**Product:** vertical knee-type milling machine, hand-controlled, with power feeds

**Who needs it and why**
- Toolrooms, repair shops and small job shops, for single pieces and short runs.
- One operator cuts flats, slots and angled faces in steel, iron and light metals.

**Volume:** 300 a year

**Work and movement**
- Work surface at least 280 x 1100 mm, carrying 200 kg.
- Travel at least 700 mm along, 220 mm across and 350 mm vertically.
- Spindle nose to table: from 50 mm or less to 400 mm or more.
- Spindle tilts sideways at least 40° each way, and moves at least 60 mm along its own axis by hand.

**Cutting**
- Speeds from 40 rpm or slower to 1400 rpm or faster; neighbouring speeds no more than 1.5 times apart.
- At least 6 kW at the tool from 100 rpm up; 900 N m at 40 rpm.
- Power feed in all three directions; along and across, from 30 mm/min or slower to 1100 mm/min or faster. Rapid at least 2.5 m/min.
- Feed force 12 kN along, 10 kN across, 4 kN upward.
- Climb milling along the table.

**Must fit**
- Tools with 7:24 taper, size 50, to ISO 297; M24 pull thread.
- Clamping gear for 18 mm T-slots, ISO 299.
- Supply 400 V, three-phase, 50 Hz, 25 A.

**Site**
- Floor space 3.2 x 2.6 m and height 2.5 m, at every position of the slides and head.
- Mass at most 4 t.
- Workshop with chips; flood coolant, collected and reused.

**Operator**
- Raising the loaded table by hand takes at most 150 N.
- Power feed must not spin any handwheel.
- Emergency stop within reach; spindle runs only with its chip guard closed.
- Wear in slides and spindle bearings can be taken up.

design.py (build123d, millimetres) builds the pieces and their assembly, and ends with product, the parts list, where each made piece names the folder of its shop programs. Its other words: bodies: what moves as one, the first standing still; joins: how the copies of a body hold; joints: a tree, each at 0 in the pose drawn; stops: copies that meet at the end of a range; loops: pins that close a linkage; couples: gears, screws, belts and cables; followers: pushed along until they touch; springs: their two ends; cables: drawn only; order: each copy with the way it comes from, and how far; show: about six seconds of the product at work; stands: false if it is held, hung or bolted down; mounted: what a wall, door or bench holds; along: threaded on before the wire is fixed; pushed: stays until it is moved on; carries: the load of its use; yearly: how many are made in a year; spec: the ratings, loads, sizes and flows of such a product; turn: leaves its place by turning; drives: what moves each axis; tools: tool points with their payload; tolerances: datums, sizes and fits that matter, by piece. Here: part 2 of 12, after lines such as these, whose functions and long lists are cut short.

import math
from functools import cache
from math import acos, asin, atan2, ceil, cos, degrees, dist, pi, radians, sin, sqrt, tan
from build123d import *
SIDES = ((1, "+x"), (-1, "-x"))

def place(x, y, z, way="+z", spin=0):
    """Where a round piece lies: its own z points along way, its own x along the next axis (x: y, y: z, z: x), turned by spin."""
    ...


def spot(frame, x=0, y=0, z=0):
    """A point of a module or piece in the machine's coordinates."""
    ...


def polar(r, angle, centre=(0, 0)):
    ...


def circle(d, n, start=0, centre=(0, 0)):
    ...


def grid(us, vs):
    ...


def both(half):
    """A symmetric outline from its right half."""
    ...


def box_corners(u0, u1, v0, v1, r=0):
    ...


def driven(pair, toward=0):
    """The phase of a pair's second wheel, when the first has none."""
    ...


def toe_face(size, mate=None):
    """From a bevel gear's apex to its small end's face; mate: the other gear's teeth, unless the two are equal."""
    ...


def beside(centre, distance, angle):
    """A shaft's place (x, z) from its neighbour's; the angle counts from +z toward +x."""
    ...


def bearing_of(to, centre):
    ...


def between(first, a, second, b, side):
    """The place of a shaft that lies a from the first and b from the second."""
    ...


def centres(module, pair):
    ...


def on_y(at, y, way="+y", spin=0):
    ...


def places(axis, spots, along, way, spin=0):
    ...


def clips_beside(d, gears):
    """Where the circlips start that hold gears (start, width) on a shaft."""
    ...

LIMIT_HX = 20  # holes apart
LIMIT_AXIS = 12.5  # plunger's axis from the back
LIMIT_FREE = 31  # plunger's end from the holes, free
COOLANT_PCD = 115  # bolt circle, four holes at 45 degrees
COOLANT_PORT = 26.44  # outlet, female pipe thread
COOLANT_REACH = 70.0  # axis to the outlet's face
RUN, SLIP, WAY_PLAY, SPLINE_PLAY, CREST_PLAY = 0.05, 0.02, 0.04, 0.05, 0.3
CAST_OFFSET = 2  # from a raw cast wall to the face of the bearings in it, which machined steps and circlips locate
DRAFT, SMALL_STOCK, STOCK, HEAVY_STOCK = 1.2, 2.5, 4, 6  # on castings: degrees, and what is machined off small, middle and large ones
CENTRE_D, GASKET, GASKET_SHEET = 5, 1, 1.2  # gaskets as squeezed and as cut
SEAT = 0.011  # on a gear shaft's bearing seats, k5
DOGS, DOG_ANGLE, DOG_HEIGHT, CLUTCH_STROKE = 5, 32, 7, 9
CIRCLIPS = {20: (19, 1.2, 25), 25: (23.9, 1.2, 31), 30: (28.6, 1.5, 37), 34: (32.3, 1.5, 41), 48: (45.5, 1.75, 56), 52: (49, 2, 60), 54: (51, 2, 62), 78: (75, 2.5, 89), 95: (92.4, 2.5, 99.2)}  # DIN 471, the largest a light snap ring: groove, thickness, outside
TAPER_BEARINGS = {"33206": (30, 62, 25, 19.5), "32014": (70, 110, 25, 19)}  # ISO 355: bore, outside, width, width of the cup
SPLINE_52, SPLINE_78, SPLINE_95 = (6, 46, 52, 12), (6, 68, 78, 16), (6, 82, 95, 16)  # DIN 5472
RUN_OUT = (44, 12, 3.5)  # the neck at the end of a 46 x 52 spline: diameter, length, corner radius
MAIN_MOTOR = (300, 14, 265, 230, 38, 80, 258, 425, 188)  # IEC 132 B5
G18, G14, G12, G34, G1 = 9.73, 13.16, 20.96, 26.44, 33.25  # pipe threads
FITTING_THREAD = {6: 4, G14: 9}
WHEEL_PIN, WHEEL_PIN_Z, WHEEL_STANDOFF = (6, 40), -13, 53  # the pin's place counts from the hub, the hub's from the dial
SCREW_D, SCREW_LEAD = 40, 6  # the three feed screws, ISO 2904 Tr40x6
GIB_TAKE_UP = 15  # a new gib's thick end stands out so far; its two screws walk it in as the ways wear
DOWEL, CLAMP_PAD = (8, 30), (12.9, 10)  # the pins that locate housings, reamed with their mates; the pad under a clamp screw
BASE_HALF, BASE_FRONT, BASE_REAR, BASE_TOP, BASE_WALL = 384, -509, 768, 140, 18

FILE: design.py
TRAY_FLOOR, TRAY_RIM, TRAY_REAR, DRAIN_TOP = 115, 42, -15, 30
TANK_FLOOR, TANK_RIBS = 12, (-250, 0, 240, 480)
ANCHORS = grid((-358, 358), (-482, 738))
SLING_NOTCH = (400, 500, 28)  # from, to, height
DRAIN, PUMP = (228, -410), (0, 620)
TANK_CELLS = list(zip((BASE_FRONT + 35, *TANK_RIBS), (*TANK_RIBS, BASE_REAR - 40)))
CORE_HOLES, CORE_PLUG = grid((-170, 250), [(front + rear) / 2 for front, rear in TANK_CELLS[:2]]) + grid((-150, 150), [(front + rear) / 2 for front, rear in TANK_CELLS[2:]]), 60
PUMP_SCREWS, DRAIN_SEAT = circle(COOLANT_PCD, 4, 45, PUMP), 80
PUMP_OUTLET, PUMP_ELBOW = on_y((PUMP[0], BASE_TOP + 16 + COOLANT_PORT / 2), PUMP[1] + COOLANT_REACH), (26, 22, 40)  # body, reach, drop

# ---------------------------------------------------------------- column
WALL = 18
FOOT_HALF, WAIST_HALF, NECK_HALF = 305, 297, 245
WAIST_Z, NECK_Z, CHIN_Z, COLUMN_TOP = 1020, 1515, 1458, 1924
COLUMN_FRONT, COLUMN_REAR, NECK_FRONT = 122, 755, -138
COLUMN_BACK = [(COLUMN_REAR, 1330), (730, 1598, 25), (615, 1622, 15), (580, COLUMN_TOP)]  # the back's outline (y, z)
WAY_HALF, WAY_THICK, WAY_Z, WAY_RELIEF, WAY_ROOT = 172, 40, (165, 1220), (75, 12), 135
FOOT_BOLTS, NICHE_BOLTS, FOOT_TOP = grid((-290, 290), (75,)), grid((-240, 240), (290, 620)), 165
SWIVEL_Z, SWIVEL_FACE, SWIVEL_D, SPIGOT_D, T_CIRCLE = 1715, -215, 488, 350, 410
NECK_WALL = (-110, -75)  # carries the output shaft
SWIVEL_GROOVES = [[(T_CIRCLE + w, z) for w, z in both([(18, 0), (18, 18), (30, 18), (30, 30)])], box_corners(SWIVEL_D - 10, SWIVEL_D + 10, 22, 26)]  # ring T-slot 18, ISO 299
T_BOLT, BOLT_GATE = (16, 80, 28, 10), (T_CIRCLE / 2, SWIVEL_Z)  # DIN 787: thread, length, square head, its height; the hole behind the slot that they go in by
GEAR_ROOM, SUMP_FLOOR, BRIDGE = (60, 550), 1030, (472, 497)
MOTOR_FACE = 790
LID_HALF, LID_Y, LID_THICK, LID_Z, LID_EYE = 232, (-125, 572), 19, COLUMN_TOP + GASKET, (0, 215)
LID_OPENING = box_corners(-180, 180, -60, GEAR_ROOM[1] - 4, 20)
LID_SCREWS = grid((-200, 200), (-60, 140, 340, 530))
COVER_Y, COVER_Z, COVER_FACE, COVER_THICK = (188, 562), (1203, 1557), 288, 14
COVER_PAD, COVER_OUTLINE = COVER_FACE - GASKET, box_corners(*COVER_Y, *COVER_Z, 14)
COVER_OPENING = box_corners(COVER_Y[0] + 58, COVER_Y[1] - 44, COVER_Z[0] + 48, COVER_Z[1] - 48, 20)
COVER_SCREWS = [p for p in grid((226, 382, 538), (1232, 1380, 1528)) if p != (382, 1380)]
LID_GASKET, COVER_GASKET = (box_corners(-LID_HALF, LID_HALF, *LID_Y, 25), LID_OPENING, LID_SCREWS, 11), (COVER_OUTLINE, COVER_OPENING, COVER_SCREWS, 11)
NICHE_Y, NICHE_Z, NICHE_BACK = (232, 678), (FOOT_TOP, 850), 135
DOOR_Y, DOOR_Z, DOOR_FACE, DOOR_WALL = (205, 702), (148, 900), 340, 6
DOOR_PANEL = (300, 640, 650, 795, 318)  # the sunk switch panel: y, y, z, z, x of its floor
DOOR_SWITCH, DOOR_LOCK, DOOR_SWING = (490, 715), (285, 495), 135
DOOR_RIM, DOOR_EARTH, PANEL_EARTH = FOOT_HALF + 2, (640, 330), (620, 275)  # earth screws
EARTH_BOSS = DOOR_FACE - 26
EARTHS = [*(place(side * (NICHE_BACK + 3), *PANEL_EARTH, way, 180) for side, way in SIDES), *(place(-side * EARTH_BOSS, *DOOR_EARTH, way, 180) for side, way in SIDES[::-1])]
HINGE_AT, HINGE_Z, DOOR_LUG = (322, 716), (260, 740), 35
HINGE_SCREWS = [(HINGE_AT[1] + 20, z - dz) for z in HINGE_Z for dz in (10, 30)]
PANEL_SCREWS, RAIL_Z, RAIL_Y = grid((260, 650), (250, 820)), (330, 530, 730), (275, 635)
HATCH_HALF, HATCH_Z, HATCH_HOSE = 95, (190, 520), (0, 480)
HATCH_SCREWS = grid((-115, 115), (HATCH_Z[0], HATCH_Z[1]))
CONDUIT_PORTS = [(266, 640), (226, 555)]
FILLER = (60, 25)
SUMP_PORTS, SUMP_FACE = [(500, SUMP_FLOOR + 60), (430, SUMP_FLOOR + 12)], -FOOT_HALF  # sight glass and drain in the left wall
WEEP_HOLE = (-200, SUMP_FLOOR + 5)  # the coupling room is dry: what passes the input seal runs out here, under the motor's bore
GLANDS, NICHE_PORT = [(220, 205), (-200, 800)], (450, 205)  # mains and main motor; between the niches
GUARD_GLAND = (-200, 740)  # for the guard switch's lead

# ---------------------------------------------------------------- speed gearbox, 3 x 3 x 2 steps, 31 to 1600 rpm
INPUT_PAIR = (30, 54)  # module 3
FIRST_PAIRS = [(29, 55), (34, 50), (24, 60)]  # module 3; the drivers slide
SECOND_PAIRS = [(27, 37), (38, 26), (18, 46)]  # module 4; the drivers slide
RANGE_PAIRS = [(18, 72), (60, 30)]  # module 4; the driven gears slide
SHAFT_5 = (0, SWIVEL_Z)
SHAFT_4 = (0, SHAFT_5[1] - 2 * sum(RANGE_PAIRS[0]))
SHAFT_3 = (0, SHAFT_4[1] - 2 * sum(SECOND_PAIRS[0]))
SHAFT_2 = (0, SHAFT_3[1] - 1.5 * sum(FIRST_PAIRS[0]))
SHAFT_1 = (0, SHAFT_2[1] - 1.5 * sum(INPUT_PAIR))
GEAR_WIDTH, GEAR_PITCH, SHIFT = 24, 27, 50
RANGE_WIDTH, RANGE_PITCH, RANGE_SHIFT = 32, 35, 70
INPUT_Y, FIRST_Y, SECOND_Y, RANGE_Y = 516, 340, 203, 400  # the second cluster faces forward
FIRST_FIXED = [FIRST_Y + GEAR_PITCH * k + SHIFT * (k - 1) for k in range(3)]
SECOND_FIXED = [SECOND_Y - GEAR_WIDTH - GEAR_PITCH * k - SHIFT * (k - 1) for k in range(3)]
RANGE_FIXED = [RANGE_Y, RANGE_Y + RANGE_PITCH + RANGE_SHIFT]
CLUSTER_HEAD, RANGE_HEAD = (70, 56, 7, 14), (92, 74, 7, 14)  # collar, groove, collar width, groove width
FRONT_SEAT, PLUG_D = 43, 72
COLLAR_LENGTH = 2 * CLUSTER_HEAD[2] + CLUSTER_HEAD[3]
CLUSTERS = [on_y(SHAFT_2, FIRST_Y), on_y(SHAFT_3, SECOND_Y, "-y")]
# The spindle is rated 1070 N m up to 63 rpm, and full power from there on; fourth shaft, output shaft and head are sized for that, and bear twice as much at a stall.
FOURTH_D, CLIP_RECESS = 60, (116, 8)  # the fourth shaft's body; the recess in its rear gear keeps the circlip clear of the sliding wheel
FOURTH_SPLINES = [(SPLINE_52, (GEAR_ROOM[0] + 6, SECOND_FIXED[0] + GEAR_WIDTH + 9)), (SPLINE_95, (RANGE_FIXED[1], GEAR_ROOM[1] - 6))]
OUTPUT_NECK = NECK_WALL[0] - RUN_OUT[1]
COLUMN_BORES = [  # axis, diameter, where the boring bar enters and where it ends
    (SHAFT_1, 47, WAY_RELIEF[1], GEAR_ROOM[1] + 30), (SHAFT_1, 62, WAY_RELIEF[1], GEAR_ROOM[1] + 17), (SHAFT_1, MAIN_MOTOR[3], MOTOR_FACE, COLUMN_REAR - 50),  # IEC 132 B5
    (SHAFT_2, 52, WAY_RELIEF[1], GEAR_ROOM[1] + 20), (SHAFT_2, 62, WAY_RELIEF[1], GEAR_ROOM[1] + 17),
    (SHAFT_3, 52, WAY_RELIEF[1], BRIDGE[1]), (SHAFT_3, 62, WAY_RELIEF[1], BRIDGE[0] + 17), (SHAFT_4, 62, COLUMN_REAR, WAY_RELIEF[1]), (SHAFT_4, 100, COLUMN_REAR, GEAR_ROOM[1]),
    (SHAFT_5, 70, NECK_WALL[0], GEAR_ROOM[1] + 21), (SHAFT_5, 80, NECK_WALL[0], GEAR_ROOM[1] + 18), (SHAFT_5, 106, *NECK_WALL), (SHAFT_5, 120, NECK_WALL[0], NECK_WALL[0] + 29)]
GROUPS = ("first", "second", "range")
FORK_X, FORK_ROD, FORK_LUG, ROD_FRONT = -175, 20, 60, 128
FORK_WEB, FORK_FACE, FORK_FLOOR, FORK_SLOT, ROD_SPIGOT = 12, -30, -19, 12.1, 16
FORK_BOSS, FORK_DROP = [(-25, 78), (-25, 78), (-45, 78)], (0, 0, 228)
FORK_Y = (FIRST_Y - 14, SECOND_Y + 14, RANGE_Y - 14)
FORK_AT = [(FORK_X, shaft[1]) for shaft in (SHAFT_2, SHAFT_3, SHAFT_5)]
FORK_RANGE = [(-SHIFT, SHIFT), (-SHIFT, SHIFT), (0, RANGE_SHIFT)]
FORK_STOPS = [(y + low + boss[0] - 3, y + high + boss[1] + 3) for y, (low, high), boss in zip(FORK_Y, FORK_RANGE, FORK_BOSS)]
ROD_REAR = (COLUMN_REAR - 12, COLUMN_REAR - 12, 600)
HEAD_MITRE = (6, 26, 34, 72)  # module, teeth, face, hub
COUPLING_D, COUPLING_HUB, COUPLING_GAP = 80, 45, 24  # jaw coupling 38
COUPLING_Y = MOTOR_FACE - MAIN_MOTOR[5] - COUPLING_GAP / 2
SWIVEL_PAIR, SWIVEL_RING_WIDTH, SWIVEL_RING_SCREWS = (77, 17), 18, 150  # module 3

# ---------------------------------------------------------------- plunger oil pumps, 0.68 cm3 a turn: 1 l/min in the column, 0.35 in the knee; the origin is on the pad, under the shaft
OIL_BODY, OIL_SCREWS, OIL_CAM_Z = (72, 44, 66), grid((0,), (-16, 16)), 120
PLUNGER_D, PLUNGER_Z, PLUNGER_HEAD, ECCENTRIC = 12, (30, 90), (22, 5), (50, 12, 3)  # eccentric: diameter, width, throw
VALVE_X, VALVE_SEATS, VALVE_BORE, VALVE_PORT, VALVE_BALL, VALVE_LIFT = (-21, 21), (15, 32), 11.8, 6, 10, 1.5  # suction, delivery
OIL_INLET_Z, OIL_GALLERY_Z = 7, 23
PLUNGER_SPRING, VALVE_SPRING = (17, 1.6), (9, 0.5)  # outside, wire
BALL_Z = [z + sqrt(VALVE_BALL**2 - VALVE_PORT**2) / 2 for z in VALVE_SEATS]
VALVE_SPRINGS = [(z + sqrt(VALVE_BALL**2 - (VALVE_SPRING[0] - 2 * VALVE_SPRING[1]) ** 2) / 2, OIL_BODY[2] - plug) for z, plug in zip(BALL_Z, (12, FITTING_THREAD[G14]))]
OIL_PUMP_Y, OIL_PAD = 200, SHAFT_1[1] - OIL_CAM_Z
OIL_RAIL_AT, OIL_RAIL_Y, OIL_RAIL, OIL_RAIL_PORT = (0, 1876), (-147, 568), (16, 8), 250  # over the top shaft; the jet in its nose oils the head
OIL_DRIPS, RAIL_CLAMP_Y = (-62, 100, 165, 230, 305, 385, 450, 520), -92
NECK_DRAIN = (70, SWIVEL_Z - 151)

# ---------------------------------------------------------------- swivel head; its origin is where the spindle's axis crosses the swivel axis
SPINDLE_Y = -370
HEAD = Pos(0, SPINDLE_Y, SWIVEL_Z)
HEAD_HALF, HEAD_FRONT, HEAD_FACE_HALF, HEAD_CHEEK, HEAD_Z = 115, -175, 74, -140, (-295, 280)
FLANGE_D, FLANGE_Y, SPIGOT_END = 480, (125, SWIVEL_FACE - SPINDLE_Y), 190
SWIVEL_RANGE, INDEX_AT, INDEX_D, INDEX_DEPTH = 45, (-228, 0), 10, 14  # the pin that finds the upright place
INDEX_PULL = FLANGE_Y[1] - FLANGE_Y[0] + INDEX_DEPTH + 16
SWIVEL_TICKS = [(length, [k for k in range(-SWIVEL_RANGE, SWIVEL_RANGE + 1) if (k % 5 == 0) == (length > 5)]) for length in (5, 10)]
HEAD_TEETH, HEAD_GEAR_Z = 37, (88, 124)  # module 4
HEAD_CENTRES = 4 * HEAD_TEETH
HEAD_RELIEF = (40, 140)  # cored between the quill's guide and the sleeve housing's seat
CARRIER_SEATS, CARRIER_THICK, FITTING_RING = (-108, 152), 22, 3  # the backs of the head shaft's two cups; the rings are ground to set the bevels' mesh and the bearings' play
CARRIER_SCREWS, CARRIER_DOWELS = grid((-108, 108), (-70, 98)), [(108, 65), (-108, -35)]
HEAD_SHOULDERS = [z + side * (TAPER_BEARINGS["33206"][2] + FITTING_RING) for z, side in zip(CARRIER_SEATS, (1, -1))]
HEAD_BEARINGS = [HEAD * place(0, HEAD_CENTRES, z, way) for z, way in zip(CARRIER_SEATS, ("+z", "-z"))]
PINION_AT = (-centres(3, SWIVEL_PAIR), 0)
QUILL_D, QUILL_Z, QUILL_STROKE, QUILL_CAP_SCREWS = 180, (-280, 30), 70, 165
NOSE_Z, NOSE_D, NOSE_LENGTH, NOSE_CIRCLE, NOSE_KEY = -323, 128.57, 40, 101.6, 25.4  # ISO 297 size 50
TAPER_D, TAPER_LENGTH, NOSE_KEY_X, NOSE_SLOT = 69.85, 101.8, 49.5, 12.5  # 7:24
SPINDLE_BORE, SOCKET_DEPTH = 27, 140
ROLLER_Z, ROLLER_NUT_Z, PAIR_Z, SPINDLE_TOP = -275, -215, (-70, -38), 262
SLEEVE_SEATS, SLEEVE_SCREWS, SLEEVE_GREASE = (180, 225), 202, (0, HEAD_Z[1] + 6)  # the backs of the drive sleeve's two cups
SLEEVE_ENDS = [z + side * TAPER_BEARINGS["32014"][2] for z, side in zip(SLEEVE_SEATS, (-1, 1))]
SLEEVE_BEARINGS = [HEAD * place(0, 0, z, way) for z, way in zip(SLEEVE_SEATS, ("-z", "+z"))]
ROLLER_TAPER, RING_NUT_Z, QUILL_SEAL = 12, PAIR_Z[1] + 22, (72, 56.02, 8)  # the front bearing's seat is 1 in 12
QUILL_SCREW_Y, QUILL_WHEEL_Z, QUILL_LEAD, LUG_Z, LUG_HALF = -128, -190, 4, (-90, -50), 28
LUG_SCREWS, LUG_WINDOW = grid((-19, 19), (sum(LUG_Z) / 2,)), box_corners(-LUG_HALF, LUG_HALF, LUG_Z[0] - QUILL_STROKE, LUG_Z[1], 8)
SMALL_MITRE, MITRE_BORE, MITRE_PIN_Z, HAND_BUSH_D = (2, 20, 8, 26, 34), 14, 28.5, 46
QUILL_WHEEL_D, QUILL_WHEEL_X, QUILL_SPOKES = 210, 145, (50, 60)  # spokes: width, angle
QUILL_DRIVE = HEAD * place(0, QUILL_SCREW_Y, QUILL_WHEEL_Z, "+x", 27)
QUILL_SCREW = HEAD * place(0, QUILL_SCREW_Y, QUILL_WHEEL_Z, "-z")
CLAMP_AT, HEAD_PLUGS = (0, -235), [(35, -12), (28, -115)]
PLATE_HALF, SCALE_Z, DATA_Z = 67, (-183, 72), (74, 278)
SCALE_TICKS = [(19, 28 if k % 10 else 34, sum(LUG_Z) / 2 - k) for k in range(0, QUILL_STROKE + 1, 5)]
SCALE_SCREWS, DATA_SCREWS = grid((-55, 55), (SCALE_Z[0] + 12, SCALE_Z[1] - 14)), grid((-55, 55), (DATA_Z[0] + 14, DATA_Z[1] - 12))
COOLANT_IN, VALVE_Z = (-25, -125), 105
NOZZLE = (10, [*((-HEAD_HALF - 20, y, z) for y, z in ((COOLANT_IN[1], VALVE_Z - 18), (COOLANT_IN[1], 40), (40, -90), (40, -290))), (-100, 30, -318)], 30, 7)  # tube, corners, bends, bore

# ---------------------------------------------------------------- chip guard, in the head's coordinates
GUARD_HALF, GUARD_Y, GUARD_Z, GUARD_SHEET, GUARD_BEND = 292, (-197, -55), (150, 461), 1.5, 14
WINDOW_HALF, WINDOW_Z, WINDOW_THICK = 163, (232, 385), 6
GUARD_KNOBS, GUARD_GRIP = grid((-258, 258), (418,)), grid((-40, 40), (176,))
ARM_LENGTH, ARM_WIDTH, ARM_THICK, ARM_X, ARM_LEAN, GUARD_SWING = 480, 22, 8, 135, 22, 88
ARM_ELBOW, ARM_OFFSET = 340, 100  # the arms are cranked behind the guard, and reach round the quill's dial when it is down
# Right down, the guard ends 190 under the spindle nose. Over low work it is left up to 70 higher, where its switch still reads shut and its friction holds it.
ARM_PIVOTS = [(108, -45), (108, 35)]
ARM_TIPS = [polar(ARM_OFFSET, 180 + ARM_LEAN, polar(ARM_LENGTH, 90 + ARM_LEAN, at)) for at in ARM_PIVOTS]
BLOCK_X, BLOCK_Y, BLOCK_Z = (ARM_X + ARM_THICK, 176), 92, (-74, 86)
BLOCK_SCREWS = grid((161,), (-24, 64))
GUARD_STOPS = [polar(40, 90 + ARM_LEAN - degrees(asin(15 / 40)), ARM_PIVOTS[0]), polar(22, 90 + ARM_LEAN + GUARD_SWING + degrees(asin(15 / 22)), ARM_PIVOTS[0])]

# ---------------------------------------------------------------- knee; its origin is on the column's ways, level with its own top
KNEE_TOP, KNEE_RANGE = 880, (-175, 245)
KNEE = Pos(0, 0, KNEE_TOP)
KNEE_HALF, KNEE_FRONT, KNEE_FACE = 190, -810, -835
KNEE_BELLY = [(KNEE_FRONT, -398), (-490, -458), (0, -485)]
SLIDE_HALF, SLIDE_Z, KEEPER_THICK = 218, (-485, 220), 20
KNEE_KEEPER_SCREWS = [SLIDE_Z[0] + 42.5 + 124 * k for k in range(6)]
WIPER_SCREW, KNEE_WIPER, SADDLE_WIPER = 11, (96, (-35, 35)), (400, (-180, -60, 60, 180))  # length, screws
KNEE_WIPERS = [place(side * (WAY_HALF - KNEE_WIPER[0] / 2), 0, SLIDE_Z[1], "+z", 180) for side in (-1, 1)]
KNEE_WIPER_SCREWS = [spot(at, x, WIPER_SCREW)[:2] for at in KNEE_WIPERS for x in KNEE_WIPER[1]]
KNEE_GIB = (6, 13)  # thin and thick end, 1 in 100
CROSS_WAY_HALF, CROSS_WAY_THICK = 200, 40
SLIDE_FRONT, KNEE_INSIDE, CAST_BACK = -43, KNEE_HALF - 28, 2  # CAST_BACK: a cast wall lies so far behind its machined bosses
SLIDE_GROOVE = [(WAY_HALF, SLIDE_Z[0] - 50), (WAY_HALF, SLIDE_Z[1] + 50), (-WAY_HALF - KNEE_GIB[1] - 0.5, SLIDE_Z[1] + 50), (-WAY_HALF - KNEE_GIB[0] + 0.5, SLIDE_Z[0] - 50)]
SLIDE_NOTCH = both([(62, SLIDE_Z[1] - 62, 50), (62, SLIDE_Z[1] + 10)])
FRONT_ROOM, TROUGH_X, TROUGH_Y, TROUGH_FLOOR = -640, (-128, 48), (-565, -130), -148
TROUGH = box_corners(*TROUGH_X, *TROUGH_Y, 12)
LEAF_THICK, LEAF_ENDS, LEAF_SLACK = 1.5, (20, 83), (190, 125, 60)  # chip leaves over the trough, from below: sheet, bars before and behind the window, lost motion
LEAF_X, LEAF_FLOOR = (TROUGH_X[0] - 12, TROUGH_X[1] + 12), -3 * LEAF_THICK - 0.2
LEAF_RECESS = box_corners(*LEAF_X, TROUGH_Y[0] - LEAF_ENDS[0] - 3, SLIDE_FRONT, 12)
KNEE_OILERS, KNEE_OIL_Z = grid((-124, 124), (45,)), (SLIDE_Z[0] + 35, SLIDE_Z[1] - 30)
FACE_SCREWS = grid((-176, 176), (-25, -205, -360))
WIRING_Y, WIRING_Z, WIRING_FACE = (-797, -476), (-404, -84), 260
WIRING_SCREWS = grid((WIRING_Y[0] + 16, WIRING_Y[1] - 16), (WIRING_Z[0] + 26, WIRING_Z[1] - 16))
BUTTON_LEAD_AT, WIRING_PORT = (-151, -799), (-600, -300)
JUNCTION_AT, JUNCTION_RAIL, TERMINAL_ROW = (WIRING_PORT[0] - 10, -190), 230, (186, 60, 50)  # terminals under the wiring cover
JUNCTION_SCREWS = [(JUNCTION_AT[0] + side * (JUNCTION_RAIL / 2 - 8), JUNCTION_AT[1]) for side in (-1, 1)]
JUNCTION = KNEE * place(KNEE_HALF, *JUNCTION_AT, "+x")
KNEE_PORT, KNEE_GLASS, KNEE_CLAMP, RAPID_BUTTON = (-368, -182), (-258, -392), (146, -120, -315), (-142, -44)
KNEE_DRAIN, KNEE_DRAIN_Z, KNEE_SUMP_FLOOR = (-20, -170), -472, -445

# ---------------------------------------------------------------- feed gearbox, module 2, 24 to 1280 mm/min and rapid 3060
FEED_INPUT, FEED_OUTPUT = (24, 66), (18, 72)
RAPID_TRAIN, RAPID_CENTRES = (42, 26, 35), 88  # two meshes against the feed's four, so that rapid and feed run the same way
FEED_SECOND_PAIRS = [(35, 49), (50, 34), (23, 61)]  # the other two groups have the speed gearbox's teeth
FEED_MOTOR_AT, FEED_MOTOR_FACE = (-30, -305), -490
FEED_1 = beside(FEED_MOTOR_AT, centres(2, FEED_INPUT), -90)
FEED_2 = beside(FEED_1, centres(2, FIRST_PAIRS[0]), -135)
FEED_3 = beside(FEED_2, centres(2, FEED_SECOND_PAIRS[0]), -75)
FEED_4 = beside(FEED_3, centres(2, RANGE_PAIRS[0]), 15)
FEED_5 = between(FEED_4, centres(2, FEED_OUTPUT), FEED_1, RAPID_CENTRES, -1)
RAPID_IDLER = between(FEED_1, centres(2, RAPID_TRAIN[:2]), FEED_5, centres(2, RAPID_TRAIN[1:]), -1)
RAPID_IDLER_PHASE = driven(RAPID_TRAIN[:2], bearing_of(RAPID_IDLER, FEED_1))
FEED_ROOM, FEED_WALL, FEED_BOX_X, FEED_BOX_Z = (-423, -125), 18, -365, (-441, -158)
FEED_WIDTH, FEED_PITCH, FEED_SHIFT, FEED_HEAD = 12, 14, 26, (40, 30, 4, 8)
FEED_INPUT_Y, RAPID_Y, FEED_OUTPUT_Y, MAGNET_Y = -462, -419, -313, -362
RAPID_IDLER_Y, NEEDLE_BEARING = RAPID_Y - 1, (26, 20, 12)  # HK 2012
LOOSE_BUSH_D, LOOSE_JOURNALS = 30, (25 - RUN, 20 + SEAT)  # of the rapid wheel and the overload hub, which run free while their clutch is open
CLUTCH_SPLINES = (MAGNET_Y - 35, MAGNET_Y + 35)
FEED_INPUT_BORE, ARMATURE_BORE = 14, 40
FEED_PAD, FEED_FLANGE, FEED_FLANGE_OUTLINE = -198, (-215, -199), box_corners(-498, -47, -456, -125, 12)
FEED_ENDS, FEED_INSIDE_Z, RACK_PLUG_Y = (FEED_ROOM[0] - FEED_WALL, FEED_ROOM[1] + FEED_WALL), (-429, -170), -50
FEED_CAST_ROOM = (FEED_ROOM[0], FEED_ROOM[1] + CAST_OFFSET)
FEED_SEATS = [(at, "6202") for at in (FEED_1, FEED_2, FEED_3, FEED_4)] + [(FEED_5, "6204")]
RACK_BOSS_X, BRUSH_SHEET = -306, 3
FEED_SPIGOT = box_corners(FEED_ENDS[0] - STOCK, FEED_ENDS[1] + STOCK, FEED_BOX_Z[0] - 1, -178)  # stays as cast when the flange is faced
FEED_PUMP_Y, FEED_OIL_PORT, PINION_SCREW_Z = -158, (-100, -262), -9
BRUSH_Y, BRUSH_X, BRUSH_SCREWS, CLUTCH_GLAND, CLUTCH_LEAD = (MAGNET_Y - 11, MAGNET_Y + 11), -218, grid((-240,), (MAGNET_Y - 18, MAGNET_Y + 18)), (-290, MAGNET_Y), (-560, -200)
# overload clutch: six balls, each pressed with 190 N into a hole of the output wheel, let go at 50 N m
OVERLOAD_BALLS, OVERLOAD_BALL, OVERLOAD_HOLE, OVERLOAD_SPRING = circle(62, 6, 30), VALVE_BALL, 7, (10, 2)
CAGE_D, CAGE_SEAT, CAGE_Z, WHEEL_JOURNAL, OVERLOAD_END = 76, 45, (FEED_WIDTH + 0.1, FEED_WIDTH + 34), 48, 62  # z counts from the wheel's front face
OVERLOAD_BALL_Z = FEED_WIDTH + sqrt(OVERLOAD_BALL**2 - OVERLOAD_HOLE**2) / 2
OVERLOAD_SPRING_Z = OVERLOAD_BALL_Z + sqrt(OVERLOAD_BALL**2 - (OVERLOAD_SPRING[0] - 2 * OVERLOAD_SPRING[1]) ** 2) / 2
OVERLOAD = KNEE * on_y(FEED_5, FEED_OUTPUT_Y)
OIL_PUMPS = [Pos(0, OIL_PUMP_Y, OIL_PAD), KNEE * Pos(FEED_1[0], FEED_PUMP_Y, FEED_1[1] - OIL_CAM_Z)]
OIL_OUTLETS = [at * place(VALVE_X[1], 0, OIL_BODY[2]) for at in OIL_PUMPS]
JET_SEAT = 9  # reamed in the rail's nose
OIL_JET, RAIL_INLET = KNEE * on_y(FEED_OIL_PORT, FEED_ROOM[1] - 1, "-y", -90), place(OIL_RAIL[0] / 2, OIL_RAIL_PORT, OIL_RAIL_AT[1], "+x")
PUMP_NAMES, VALVES = [("column", "frame"), ("knee", "knee")], ("suction", "delivery")
BALLS = [*(at * Pos(x, 0, z) for at in OIL_PUMPS for x, z in zip(VALVE_X, BALL_Z)), *(OVERLOAD * Pos(*at, OVERLOAD_BALL_Z) for at in OVERLOAD_BALLS)]
BRUSHES = [KNEE * place(FEED_5[0] - 41, y, FEED_5[1], "-x") for y in BRUSH_Y]
FEED_CLUSTER_Y = (-254, -358, -184)
FEED_FIXED = [[y + FEED_PITCH * k + FEED_SHIFT * (k - 1) for k in range(3)] for y in FEED_CLUSTER_Y[:2]] + [[FEED_CLUSTER_Y[2], FEED_CLUSTER_Y[2] + FEED_PITCH + FEED_SHIFT]]
FEED_SLIDERS, FEED_FORK_BENDS = (FEED_1, FEED_2, FEED_4), ([(-300, -295), (-150, -295)], [(-322, -408), (-222, -408)], [])
FEED_DIAL_AT, RACK_D, RACK_ENDS = (-345, -300), 12, (-88, -452)  # rear ends of the forks' racks and of their counter racks
RACK_PAIRS = [(90, 22, 50), (180, 58, 30), (0, 66, 38)]  # angle about the dial's axis, radius of the fork's rack and of its counter rack
FORK_RACKS, COUNTER_RACKS = ([beside(FEED_DIAL_AT, pair[k], pair[0]) for pair in RACK_PAIRS] for k in (1, 2))
SELECTOR_SCREWS = grid((-310, -232), (-388, -212))
FEED_FORK_RANGE = [(-FEED_SHIFT, FEED_SHIFT), (-FEED_SHIFT, FEED_SHIFT), (0, FEED_SHIFT)]
FEED_BOX_SCREWS = grid((-484, -60), (-150, -285, -420))
FEED_BOX_DOWELS, FEED_FILLER = [(-484, -185), (-60, -395)], (-325, -200)
FEED_COVER_SCREWS = grid((FEED_ROOM[0] - FEED_WALL / 2, FEED_ROOM[1] + FEED_WALL / 2), (-180, -420))
FEED_COVER_OUTLINE = box_corners(*FEED_ENDS, *FEED_BOX_Z, 6)
FEED_COVER_GASKET = (FEED_COVER_OUTLINE, box_corners(*FEED_CAST_ROOM, *FEED_INSIDE_Z, 4), FEED_COVER_SCREWS, 9)

# ---------------------------------------------------------------- feed distribution, module 2
FEED_BAR = (0, -78)  # the splined shaft that serves all three axes
BAR_TRAIN, CROSS_PAIR, LIFT_PAIR = (36, 68, 44), (49, 49), (35, 55)
IDLER_AT = between(FEED_5, centres(2, BAR_TRAIN[:2]), FEED_BAR, centres(2, BAR_TRAIN[1:]), 1)
IDLER_PHASE = driven(BAR_TRAIN[:2], bearing_of(IDLER_AT, FEED_5))
CROSS_AT, CRANK_AT = beside(FEED_BAR, centres(2, CROSS_PAIR), -110), beside(FEED_BAR, centres(2, LIFT_PAIR), 96)
TRAIN_WIDTH, TRAIN_Y, REAR_ROOM, CROSS_GEAR_Y, LIFT_GEAR_Y = 16, -100, (-108, -72), -670, -690
FEED_BOX_GASKET = (FEED_FLANGE_OUTLINE, box_corners(FEED_MOTOR_FACE + 22, REAR_ROOM[1], KNEE_SUMP_FLOOR, -143, 4), FEED_BOX_SCREWS + FEED_BOX_DOWELS, 11)
BAR_CLIPS = clips_beside(25, [(y, TRAIN_WIDTH) for y in (LIFT_GEAR_Y, CROSS_GEAR_Y, TRAIN_Y)])
CLUTCH_Y, CLUTCH_LENGTH = (-724, -770), 36  # grooves of the cross and lifting clutches
DOG_Y = [y + CLUTCH_LENGTH / 2 + DOG_HEIGHT + CLUTCH_STROKE for y in CLUTCH_Y]
FEED_MITRE = (3, 24, 12, 50, 55)
LIFT_PINION, LIFT_WHEEL = (3, 18, 14, 40, 62), (3, 36, 14, 50, 55)  # bevel gears: the knee rises 3 for a turn of its crank, which takes 110 N at 250
BUSH_25 = (32, 25.02, 25)  # sintered bronze, under the crank shaft and the loose clutch gears
LIFT_AT = (CRANK_AT[0], -375)
MITRE_POCKET = box_corners(0, 148, LIFT_AT[1] - LIFT_PINION[4], LIFT_AT[1] + 58, 12)
LIFT_SCREW = KNEE * place(*LIFT_AT, CRANK_AT[1], "-z", 180 / LIFT_WHEEL[1])
LIFT_DRIVE = KNEE * on_y(CRANK_AT, LIFT_AT[1], "-y")
LIFT_CLIPS = [toe_face(gear, mate[1]) - CIRCLIPS[25][1] for gear, mate in ((LIFT_WHEEL, LIFT_PINION), (LIFT_PINION, LIFT_WHEEL))]
# oilers over the meshes of the two clutch gears, and beside the lifting bevels, from which the oil runs down through the screw's bearings
GEAR_OILERS, BEVEL_OILER = [(-46, CROSS_GEAR_Y + TRAIN_WIDTH / 2), (35, LIFT_GEAR_Y + TRAIN_WIDTH / 2)], (LIFT_AT[1], -105)
LIFT_SHELF, LIFT_STOP, LIFT_NUT_LENGTH, LIFT_NUT_FLANGE = 77, -195, 60, 18
PEDESTAL_Z, PEDESTAL_FOOT, PEDESTAL_SCREWS, PEDESTAL_SEAT = 120, 172, 122, 100
LIFT_NUT_TOP = KNEE_TOP + LIFT_STOP + KNEE_RANGE[0]
LIFT_NIPPLE_SEAT, LIFT_NUT_SCREWS = 38, circle(75, 4, 45)  # the nut's grease nipple is sunk in its flange, and reached with the knee raised
LIFT_NIPPLE = place(LIFT_AT[0] + LIFT_NIPPLE_SEAT, LIFT_AT[1], LIFT_NUT_TOP - LIFT_NUT_FLANGE / 2, "+x")
PEDESTAL_TOP = LIFT_NUT_TOP - LIFT_NUT_FLANGE - PEDESTAL_Z
PEDESTAL_CORE = [(0, -46), (64, -45), (64, PEDESTAL_TOP - 54), (52, PEDESTAL_TOP - 48), (52, PEDESTAL_TOP + 45), (0, PEDESTAL_TOP + 46)]  # with its prints
LIFT_PIN_Z = KNEE_TOP + CRANK_AT[1] - (LIFT_NUT_TOP - LIFT_NUT_LENGTH - KNEE_RANGE[1] - 5)
HAND_TIP, HAND_D = -1000, 21
LEVER_Z, LEVER_X, CRANK_X, CRANK_ARM, LEVER_SWING, HUB_WIDTH = -152, (-260, -223), (-135, 47), 52, 10, 24
LEVERS = [KNEE * place(x, y, LEVER_Z, "-x", -90) for x, y in zip(LEVER_X, CLUTCH_Y)]
LEVER_STOP, LEVER_DETENT, LEVER_SWITCH, LEVER_TAIL = 28, 45, 58, 68  # radii on a feed lever's tail
LEVER_SEATS = [polar(LEVER_DETENT, 180), polar(LEVER_DETENT, 180 - LEVER_SWING), polar(LEVER_SWITCH, 180)]
CRANK_POCKETS = [box_corners(x - 9, x + 15, LEVER_Z - 22, LEVER_Z + 28, 8) for x in CRANK_X]
CROSS_LEVER, LIFT_LEVER = [(0, 10), (0, 116), (138, 158)], [(0, 10), (0, 80), (78, 95), (150, 280)]  # up and forward from the pivot; engaged, the cross lever's knob stays 25 clear of the saddle
KNEE_CLAMP_AT = KNEE * place(*KNEE_CLAMP, "+x", 126)

# ---------------------------------------------------------------- saddle; its origin is on the knee's top, under the table's middle line
TABLE_Y, SADDLE_RANGE = -425, (-50, 200)
SADDLE = Pos(0, TABLE_Y, KNEE_TOP)
SADDLE_HALF, SADDLE_Y, SADDLE_TOP, SADDLE_UNDER, CHEEK_HALF = 500, (-335, 165), 135, 10, 375
CHANNEL_Y, CHANNEL_FLOOR = (-163, 105), 45
DOVETAIL_NECK, DOVETAIL_DEPTH = 101, 30  # 60 degrees
DOVETAIL_FOOT = DOVETAIL_NECK + DOVETAIL_DEPTH * tan(radians(30))
SADDLE_GIB, TABLE_GIB = (13, 8), (10, 20)  # thickness at each end, 1 in 100
SADDLE_CLAMP, SADDLE_CLAMP_ROD, TABLE_CLAMP, GIB_LAND_Y = (-137, -12), 134, (400, 118), 125  # clamp levers on the left cheek and on the back press the two gibs
GIB_LAND = box_corners(TABLE_CLAMP[0] - 8, TABLE_CLAMP[0] + GIB_TAKE_UP + 8, TABLE_CLAMP[1] - 7, TABLE_CLAMP[1] + 7, 5)  # a flat in the table gib's back
GUTTER_RIB, GUTTER_TOP, SILL = (36, 46), 85, 8  # the coolant's gutter lies behind a rib and between two dams; the ways of the wiring open above the floor
STOP_X, STOP_Y, STOP_LUG = 250, 45, (60, 50)  # two lugs on that rib end the table's travel
STOP_FACES = [box_corners(*sorted((side * STOP_X, side * (STOP_X + 30))), STOP_Y - 40, STOP_Y + 40, 10) for side in (-1, 1)]
SADDLE_KEEPER_X, SADDLE_KEEPER_SCREWS = 232, [SADDLE_Y[0] + 40 + 105 * k for k in range(5)]
BRACKET_Y = (TROUGH_Y[0] - SADDLE_RANGE[0] - TABLE_Y, TROUGH_Y[1] - SADDLE_RANGE[1] - TABLE_Y)  # its ends are the cross stops
BRACKET_SCREWS, HOUSING_SCREWS = [(-100, 70), (-100, -10), (25, 70), (-40, 70)], [(-58, 8), (30, 8), (155, 8), (30, -91), (-58, -91)]
BRACKET_DOWELS, BRACKET_DOWEL, BRACKET_DOWEL_FOOT, HOUSING_DOWELS = [(-112, 20), (25, -70)], (10, 55), -14, [(-38, 10), (110, 10)]
SCREW_AT = (-45, 118)  # the table screw (y, z)
NUT_D, NUT_LENGTH, TABLE_NUT_X = 54, 70, 60
NUT_PIN, NUT_PIN_AT, NUT_PIN_TIP = (12, 45), 31, 23  # a dowel from the joint face holds each nut: its size, from the nut's flange, from the axis
NUT_OIL_AT = 20  # from a nut's flange to its oil hole
FEED_NUTS = [SADDLE * on_y(CROSS_AT, BRACKET_Y[1] - NUT_LENGTH), SADDLE * place(TABLE_NUT_X, *SCREW_AT, "+x", -90)]
BACKLASH_CIRCLE, BACKLASH_SLOT, BACKLASH_SPIGOT, BACKLASH_FLANGE = 62, 50, 48, 8  # the second table nut turns through its slots, 0.8 along the screw
HAND_TRAIN, HAND_GEAR_X, HAND_GEAR_WIDTH = (30, 44, 30), 130, 14  # module 2
HOUSING_TOP, BRACKET_UNDER = SCREW_AT[1] - FEED_MITRE[4] - 0.1, FEED_BAR[1] + FEED_MITRE[4] + 0.1  # the upright shaft's gears run on these faces
APRON_AT, APRON_X, APRON_WHEEL_D, APRON_WHEEL_Y = (-151, 86), 452, 220, -410
HAND_IDLER = between(SCREW_AT, centres(2, HAND_TRAIN[:2]), APRON_AT, centres(2, HAND_TRAIN[1:]), -1)
HAND_IDLER_PHASE = driven(HAND_TRAIN[:2], 90 - bearing_of(HAND_IDLER, SCREW_AT))
APRON_DRIVE, APRON_SHAFT = SADDLE * place(APRON_X, *APRON_AT, "-y", 180), SADDLE * place(APRON_X, *APRON_AT, "-x", 9)
APRON_GEAR = SADDLE * place(HAND_GEAR_X, *APRON_AT, "+x", -9)
APRON_FACE, APRON_SEAT = APRON_AT[0] - SADDLE_Y[0], APRON_AT[0] - APRON_WHEEL_Y
TABLE_MITRE_BACK = 77
UPRIGHTS = [(5.1 - TABLE_MITRE_BACK, -45.1), (TABLE_NUT_X, HAND_GEAR_X - 2), (HAND_GEAR_X + HAND_GEAR_WIDTH + 8.1, HAND_GEAR_X + HAND_GEAR_WIDTH + 28)]  # of the nut housing
IDLER_NOTCH = [(UPRIGHTS[1][1], -120), (UPRIGHTS[2][1] + 20, -120), (UPRIGHTS[2][1] + 20, -71), (UPRIGHTS[2][0], -71), (UPRIGHTS[2][0], -29), (UPRIGHTS[1][1], -29)]
BACKLASH_NUT = SADDLE * place(UPRIGHTS[2][1], *SCREW_AT, "+x")
HOUSING_SEAT = box_corners(UPRIGHTS[0][0] - 10, UPRIGHTS[2][1] + 10, 0.5 - DOVETAIL_NECK, 32, 10)
MITRE_LUG = (SCREW_AT[0] + 45.1, SCREW_AT[0] + 89.9)  # of the cross bracket
BRACKET_PARTING, BRACKET_SEAT, MITRE_SEAT = MITRE_LUG[1] - 5, 20, SCREW_AT[0] + 27
APRON_BUSH = (18, MITRE_BORE + 0.02, 22)
APRON_BUSH_X = (HAND_GEAR_X + HAND_GEAR_WIDTH + 0.1, APRON_X - SMALL_MITRE[4] - APRON_BUSH[2] - 0.1)
TABLE_CLUTCH_X = -TABLE_MITRE_BACK - DOG_HEIGHT - CLUTCH_LENGTH / 2
TABLE_LEVER_Y, ROCKER_Z, LEVER_BOSS_Z = -212, 69, 102.5
ROCKER_ARM = (SCREW_AT[0] - TABLE_LEVER_Y + CRANK_ARM) / 2
ROCKER_AT = (TABLE_CLUTCH_X, SCREW_AT[0] - ROCKER_ARM)
PIVOT_FOOT, PIVOT_HEAD, PIVOT_THREAD = 26, (21, 6), (10, 24)  # depth of the tapped hole, the head's diameter and seat, the thread's ends
TABLE_LEVER_AT = SADDLE * place(TABLE_CLUTCH_X, TABLE_LEVER_Y, SADDLE_TOP + 22)
TABLE_SWITCH = polar(LEVER_SWITCH, 180 + LEVER_SWING, (TABLE_CLUTCH_X, TABLE_LEVER_Y))
TABLE_LEVER = [(0, -10, 8.5), (0, -240, 8.5), (0, -252, -34)]
STOP_BUTTON, OIL_PLATE, SADDLE_OILER = (232, 90), (82, 64), (TABLE_NUT_X + NUT_OIL_AT, 116)
FRONT_BUTTONS = [(STOP_BUTTON[0] + 43 + 31 * k, STOP_BUTTON[1]) for k in range(3)]  # spindle stop, spindle start, direction of the feed
# the front oiler's way to the table's nut: down the front wall, back through the floor and up through the nut housing; both drillings are plugged
NUT_OIL_DROP, NUT_OIL_RUN = (SADDLE_OILER[0], SADDLE_Y[0] + 15), (SADDLE_OILER[0], 36)
NUT_OIL_PLUGS = [SADDLE * place(*NUT_OIL_DROP, 1, "-z"), SADDLE * on_y(NUT_OIL_RUN, SADDLE_Y[0] + 1, "-y")]
HOUSING_OIL = grid((-58, -22, SADDLE_OILER[0]), SCREW_AT[:1])  # to the table's mitre gear, the upright shaft and the nut
BRACKET_OIL = [(0, 22), (CROSS_AT[0], BRACKET_Y[1] - NUT_LENGTH + NUT_OIL_AT)]  # to the sliding mitre gear and the cross nut
SADDLE_WIPERS = [place(0, y, 0, way, -90) for y, way in zip(SADDLE_Y, ("-y", "+y"))]
SADDLE_PORT, SADDLE_DRAIN, STOP_LEAD_AT = (474, -162), (468, 92), (-150, CHANNEL_FLOOR + 18)
SADDLE_SOLE, DOVETAIL_Z = -CROSS_WAY_THICK - WAY_PLAY, SADDLE_TOP - DOVETAIL_DEPTH
SADDLE_GIB_HEIGHT = CROSS_WAY_THICK - 0.1  # so that the keeper bears on the way and not on the gib
SADDLE_GROOVE = [(CROSS_WAY_HALF, SADDLE_Y[0] - 50), (CROSS_WAY_HALF, SADDLE_Y[1] + 50), (-CROSS_WAY_HALF - SADDLE_GIB[1] + 0.5, SADDLE_Y[1] + 50), (-CROSS_WAY_HALF - SADDLE_GIB[0] - 0.5, SADDLE_Y[0] - 50)]
BUTTON_WINDOW = box_corners(STOP_BUTTON[0] - 24, STOP_BUTTON[0] + 122, STOP_BUTTON[1] - 22, STOP_BUTTON[1] + 20, 6)
# the oilers of the ways and of the drive, on the saddle's back and left end: axis, place, face, where the passage rises or falls to its groove, the way's level, the groove's ends
SADDLE_OIL = [*(("y", (x, 25), SADDLE_Y[1], (x, 135), 0, [(x, SADDLE_Y[0] + 30), (x, 135)]) for x in (-165, 165)),
              ("y", (-200, 120), SADDLE_Y[1], (-200, 142), SADDLE_TOP, [(-300, 142), (300, 142)]),
              ("x", (-135, 122), -SADDLE_HALF, (-300, -135), SADDLE_TOP, [(-300, -135), (300, -135)]),
              ("y", (HOUSING_OIL[1][0], 25), SADDLE_Y[1], HOUSING_OIL[1], CHANNEL_FLOOR, HOUSING_OIL[:2]),
              *(("y", (x + 8, 25), SADDLE_Y[1], (x + 8, y), 0, [(x, y), (x + 8, y)]) for x, y in BRACKET_OIL)]

# ---------------------------------------------------------------- table; its origin is the middle of its top
TABLE_X, TABLE_RANGE = -20, (-380, 420)
TABLE_HALF, TABLE_WIDTH, TABLE_THICK, WORK_HALF = 740, 320, 95, 625
TABLE = Pos(TABLE_X, TABLE_Y, KNEE_TOP + SADDLE_TOP + TABLE_THICK)
SLOT_PITCH, T_SLOT, DOG_SLOT = 70, (18, 30, 18, 30), (10, 16, 10, 17)  # ISO 299: throat, head room, its top and floor
TABLE_AXIS = (SCREW_AT[0], SCREW_AT[1] - SADDLE_TOP - TABLE_THICK)
TABLE_SCREW = TABLE * place(0, *TABLE_AXIS, "-x")
SCREW_KEYWAY = box_corners(SCREW_D / 2 - 4.8, SCREW_D / 2 + 1, -5, 5)
TABLE_FOOT, POCKET_FLOOR = 1 - TABLE_THICK - DOVETAIL_DEPTH, -38
# both end pockets drain through strainers into a gallery, whose one outlet, in the table's middle, stays over the saddle's gutter through the whole travel
GALLERY, GALLERY_D, GALLERY_PLUG, STRAINER = (85, -56), 25, (35, 9), (50, 2)
TABLE_DRAINS, TABLE_OUTLET = grid((-WORK_HALF - 44, WORK_HALF + 44), GALLERY[:1]), (0, GALLERY[0])
SCREW_CHANNEL = [(TABLE_AXIS[0] + y, *rest) for y, *rest in both([(42, TABLE_FOOT - 10), (42, TABLE_AXIS[1] + 42, 20)])]
COOLANT_POCKETS = [box_corners(*sorted((side * WORK_HALF, side * (TABLE_HALF - 28))), 16 - TABLE_WIDTH / 2, TABLE_WIDTH / 2 - 16, 16) for side in (-1, 1)]
LEFT_REACH, RIGHT_REACH, END_PLATE = 220, 60, 15
LEFT_CORE = [(0, -41), (50, -40), (50, LEFT_REACH - 68), (31, LEFT_REACH - 58), (31, LEFT_REACH + 35), (0, LEFT_REACH + 36)]  # with its prints
END_SCREWS = [(y, -12) for y in (-132, -52, 28, 108)] + [(108, -70), (50, -70)]
END_DOWELS = grid((-92, 68), (-12,))
TABLE_THRUSTS = [TABLE * place(-TABLE_HALF - LEFT_REACH + 30, *TABLE_AXIS, "-x"), TABLE * place(TABLE_HALF + RIGHT_REACH - 24, *TABLE_AXIS, "+x")]

TABLE_BUSHES = (TABLE_HALF + LEFT_REACH - 55, -TABLE_HALF - 30)
TABLE_WHEEL_D, TABLE_WHEEL_SEAT = 250, TABLE_HALF + LEFT_REACH + WHEEL_STANDOFF
STOP_BLOCK, STOP_SUNK = (60, 40, 26), 10  # let into the foot, so that the table and not its screw takes the thrust
TABLE_STOPS = [(side * (STOP_X + STOP_BLOCK[0] / 2) - end - TABLE_X, STOP_Y) for side, end in zip((-1, 1), TABLE_RANGE[::-1])]
STOP_POCKETS = [box_corners(x - STOP_BLOCK[0] / 2, x + STOP_BLOCK[0] / 2, y - STOP_BLOCK[1] / 2, y + STOP_BLOCK[1] / 2, 6) for x, y in TABLE_STOPS]
RULE_X, RULE_HEIGHT = (-540, 360), 36
RULE_TICKS = [(x, 8 if (x - RULE_X[0]) % 50 else 14) for x in range(RULE_X[0] + 50, RULE_X[1] - 49, 10)]  # place, length
RULE_SCREWS = [(RULE_X[0] + 15 + 290 * k, -26) for k in range(4)]

# ---------------------------------------------------------------- feed trips: a limit switch and two dogs for each axis, on the left and the back
TRIP_DOG, TRIP_RAMP, TRIP_PRESS, TRIP_LEAD = (50, 20, 14), 6, 4, 13  # a dog's sizes and its ramps' height; at a travel's end the roller is so far in, and so far from the dog's middle
TRIP_GAP = LIMIT_FREE + TRIP_DOG[2] - TRIP_PRESS  # from the dogs' seat to the switch's screws
TRIP_RAIL_Y, TRIP_RAIL_Z, KNEE_TRIP_X, KNEE_TRIP_Z = 74, (480, 1030), -SLIDE_HALF - 3, -160
TRIP_RAIL_X = KNEE_TRIP_X - LIMIT_AXIS
CROSS_TRIP_X, CROSS_TRIP_Y, CROSS_SLOT_END, TABLE_TRIP_X, DOG_SLOT_Z = -260, -480, -305, -275, -60
TRIP_SHELF = SADDLE_TOP + TABLE_THICK + DOG_SLOT_Z - LIMIT_AXIS
TRIP_BRACKET_SCREWS, TRIP_SHEET, TRIP_LEAD_AT = grid((TABLE_TRIP_X,), (95, 120)), 4, (-410, -250)
KNEE_TRIP_PADS = [(KNEE_TRIP_X, [(TRIP_RAIL_Y - TRIP_GAP, KNEE_TRIP_Z + side * LIMIT_HX / 2) for side in (-1, 1)]),
                  (CROSS_TRIP_X, [(CROSS_TRIP_Y + side * LIMIT_HX / 2, SADDLE_SOLE - TRIP_GAP) for side in (-1, 1)])]
# axis, the body that carries its switch, the switch's place, and the travel of the dogs along the switch's x
TRIPS = [("knee", "knee", KNEE * place(KNEE_TRIP_X, TRIP_RAIL_Y - TRIP_GAP, KNEE_TRIP_Z, "-x", -90), KNEE_RANGE),
         ("saddle", "knee", KNEE * place(CROSS_TRIP_X, CROSS_TRIP_Y, SADDLE_SOLE - TRIP_GAP, "-x", 180), SADDLE_RANGE),
         ("table", "saddle", SADDLE * place(TABLE_TRIP_X, TABLE_WIDTH / 2 + TRIP_GAP, TRIP_SHELF, "+z", 180), TABLE_RANGE)]
TRIP_DOGS = [at * place(end + side * TRIP_LEAD, TRIP_GAP, LIMIT_AXIS, "-y", 90) for _, _, at, travel in TRIPS for end, side in zip(travel, (-1, 1))]

# ---------------------------------------------------------------- places of pieces that several modules have
# the machined pads on the knee's sides: face, the way it looks along x, outline
KNEE_PADS = [(KNEE_HALF, 1, box_corners(WIRING_Y[0] - 5, WIRING_Y[1] + 5, WIRING_Z[0] - 5, WIRING_Z[1] + 5)), (FEED_PAD, -1, box_corners(-505, -46, -462, -120)),
             *((x, -1, box_corners(y - 22, y + 22, LEVER_Z - 80, LEVER_Z + 25)) for x, y in zip(LEVER_X, CLUTCH_Y)),
             (KNEE_TRIP_X, -1, box_corners(-35, 45, KNEE_TRIP_Z - 25, KNEE_TRIP_Z + 25)), (CROSS_TRIP_X, -1, box_corners(CROSS_TRIP_Y - 25, CROSS_TRIP_Y + 25, -120, -65))]
KEEPER_SCREWS = [*(KNEE * at for at in places("y", grid((18 - SLIDE_HALF, SLIDE_HALF - 18), KNEE_KEEPER_SCREWS), WAY_THICK + WAY_PLAY + KEEPER_THICK, "+y")),
                 *(SADDLE * at for at in places("z", grid((-SADDLE_KEEPER_X, SADDLE_KEEPER_X), SADDLE_KEEPER_SCREWS), -CROSS_WAY_THICK - WAY_PLAY - KEEPER_THICK, "-z"))]
SHEET_SCREWS = [*(at for side, way in SIDES for at in places("x", PANEL_SCREWS, side * (NICHE_BACK + 3), way)), *places("y", HATCH_SCREWS, COLUMN_REAR + 2, "+y")]
WHEELS = [QUILL_DRIVE * Pos(0, 0, QUILL_WHEEL_X), APRON_DRIVE * Pos(0, 0, APRON_SEAT), TABLE_SCREW * place(0, 0, TABLE_WHEEL_SEAT, "+z", 90)]
WHEEL_PINS = [at * place(-WHEEL_PIN[1] / 2, 0, seat + WHEEL_PIN_Z, "+x") for at, seat in ((APRON_DRIVE, APRON_SEAT), (TABLE_SCREW, TABLE_WHEEL_SEAT))]
FEED_LEVERS = [*LEVERS, TABLE_LEVER_AT]
CRANKS = [*(at * Pos(0, 0, x - crank - 12) for at, x, crank in zip(LEVERS, LEVER_X, CRANK_X)), SADDLE * place(TABLE_CLUTCH_X, TABLE_LEVER_Y, ROCKER_Z + 12.5, "+z", -90)]
FEED_MITRES = [SADDLE * Pos(0, SCREW_AT[0], FEED_BAR[1]), SADDLE * place(0, *SCREW_AT, "-z")]
TABLE_GIB_SCREWS = [((DOVETAIL_NECK + DOVETAIL_FOOT) / 2 + thick + 11, SADDLE_TOP - DOVETAIL_DEPTH / 2) for thick in TABLE_GIB]
GIB_SEATS = [*(KNEE * place(-WAY_HALF - thick - 10, WAY_THICK / 2, z, way) for thick, z, way in zip(KNEE_GIB, SLIDE_Z, ("-z", "+z"))),
             *(SADDLE * place(-CROSS_WAY_HALF - thick - 10, y, -CROSS_WAY_THICK / 2, way) for thick, y, way in zip(SADDLE_GIB, SADDLE_Y, ("-y", "+y"))),
             *(SADDLE * place(side * SADDLE_HALF, *at, way) for at, (side, way) in zip(TABLE_GIB_SCREWS, SIDES[::-1]))]
GIB_SCREWS = [at * Pos(0, 0, GIB_TAKE_UP * thick_end) for at, thick_end in zip(GIB_SEATS, (t == max(gib) for gib in (KNEE_GIB, SADDLE_GIB, TABLE_GIB) for t in gib))]
# where the clamps of saddle and table bear on their gibs' backs, and the tips of their screws
CLAMP_FEET = [SADDLE * place(-CROSS_WAY_HALF - SADDLE_GIB[0] + (SADDLE_CLAMP[0] - CLAMP_PAD[0] / 2 - SADDLE_Y[0]) / 100, *SADDLE_CLAMP, "-x", 45), SADDLE * on_y(TABLE_CLAMP, GIB_LAND_Y, "+y", 135)]
SLIDE_CLAMPS = [at * Pos(0, 0, length) for at, length in zip(CLAMP_FEET, (SADDLE_CLAMP_ROD, CLAMP_PAD[1]))]
QUILL_DIAL_X = HEAD_HALF + 7.2  # 0.2 clear of its bush
KNEE_DIAL_Y, KNEE_DIAL_LENGTH, DOG_PIN = KNEE_FACE - 0.3, 66, 13  # the dials stand 0.3 clear of the cover, which is the crank shaft's end play
# each dial's frame, its length, and the radius of its shaft
DIALS = [*((KNEE * on_y(at, KNEE_DIAL_Y, "-y"), 58, (HAND_D - RUN) / 2) for at in (CROSS_AT, CRANK_AT)), (QUILL_DRIVE * Pos(0, 0, QUILL_DIAL_X), QUILL_WHEEL_X - QUILL_DIAL_X, 11 - RUN / 2),
         (APRON_DRIVE * Pos(0, 0, APRON_SEAT - WHEEL_STANDOFF + RUN), 36, 11 - RUN / 2), (TABLE_SCREW * Pos(0, 0, TABLE_HALF + LEFT_REACH + 0.2), 36, 11 - RUN / 2)]

# ---------------------------------------------------------------- speed selector on the column's left side
SHIFT_ARM, SHIFT_DROP, SELECTOR_FACE, SHIFT_ARM_X, SHIFT_HUB, SHIFT_DETENT = 87, 80, -306, -206, (76, 44, 32), 30  # hub: diameter, height, handle's height
SHIFT_SEAL, DIAL_SEAL = (12.5, 2, 70), (15.5, 2, -28)  # O-rings: bore, cord, place
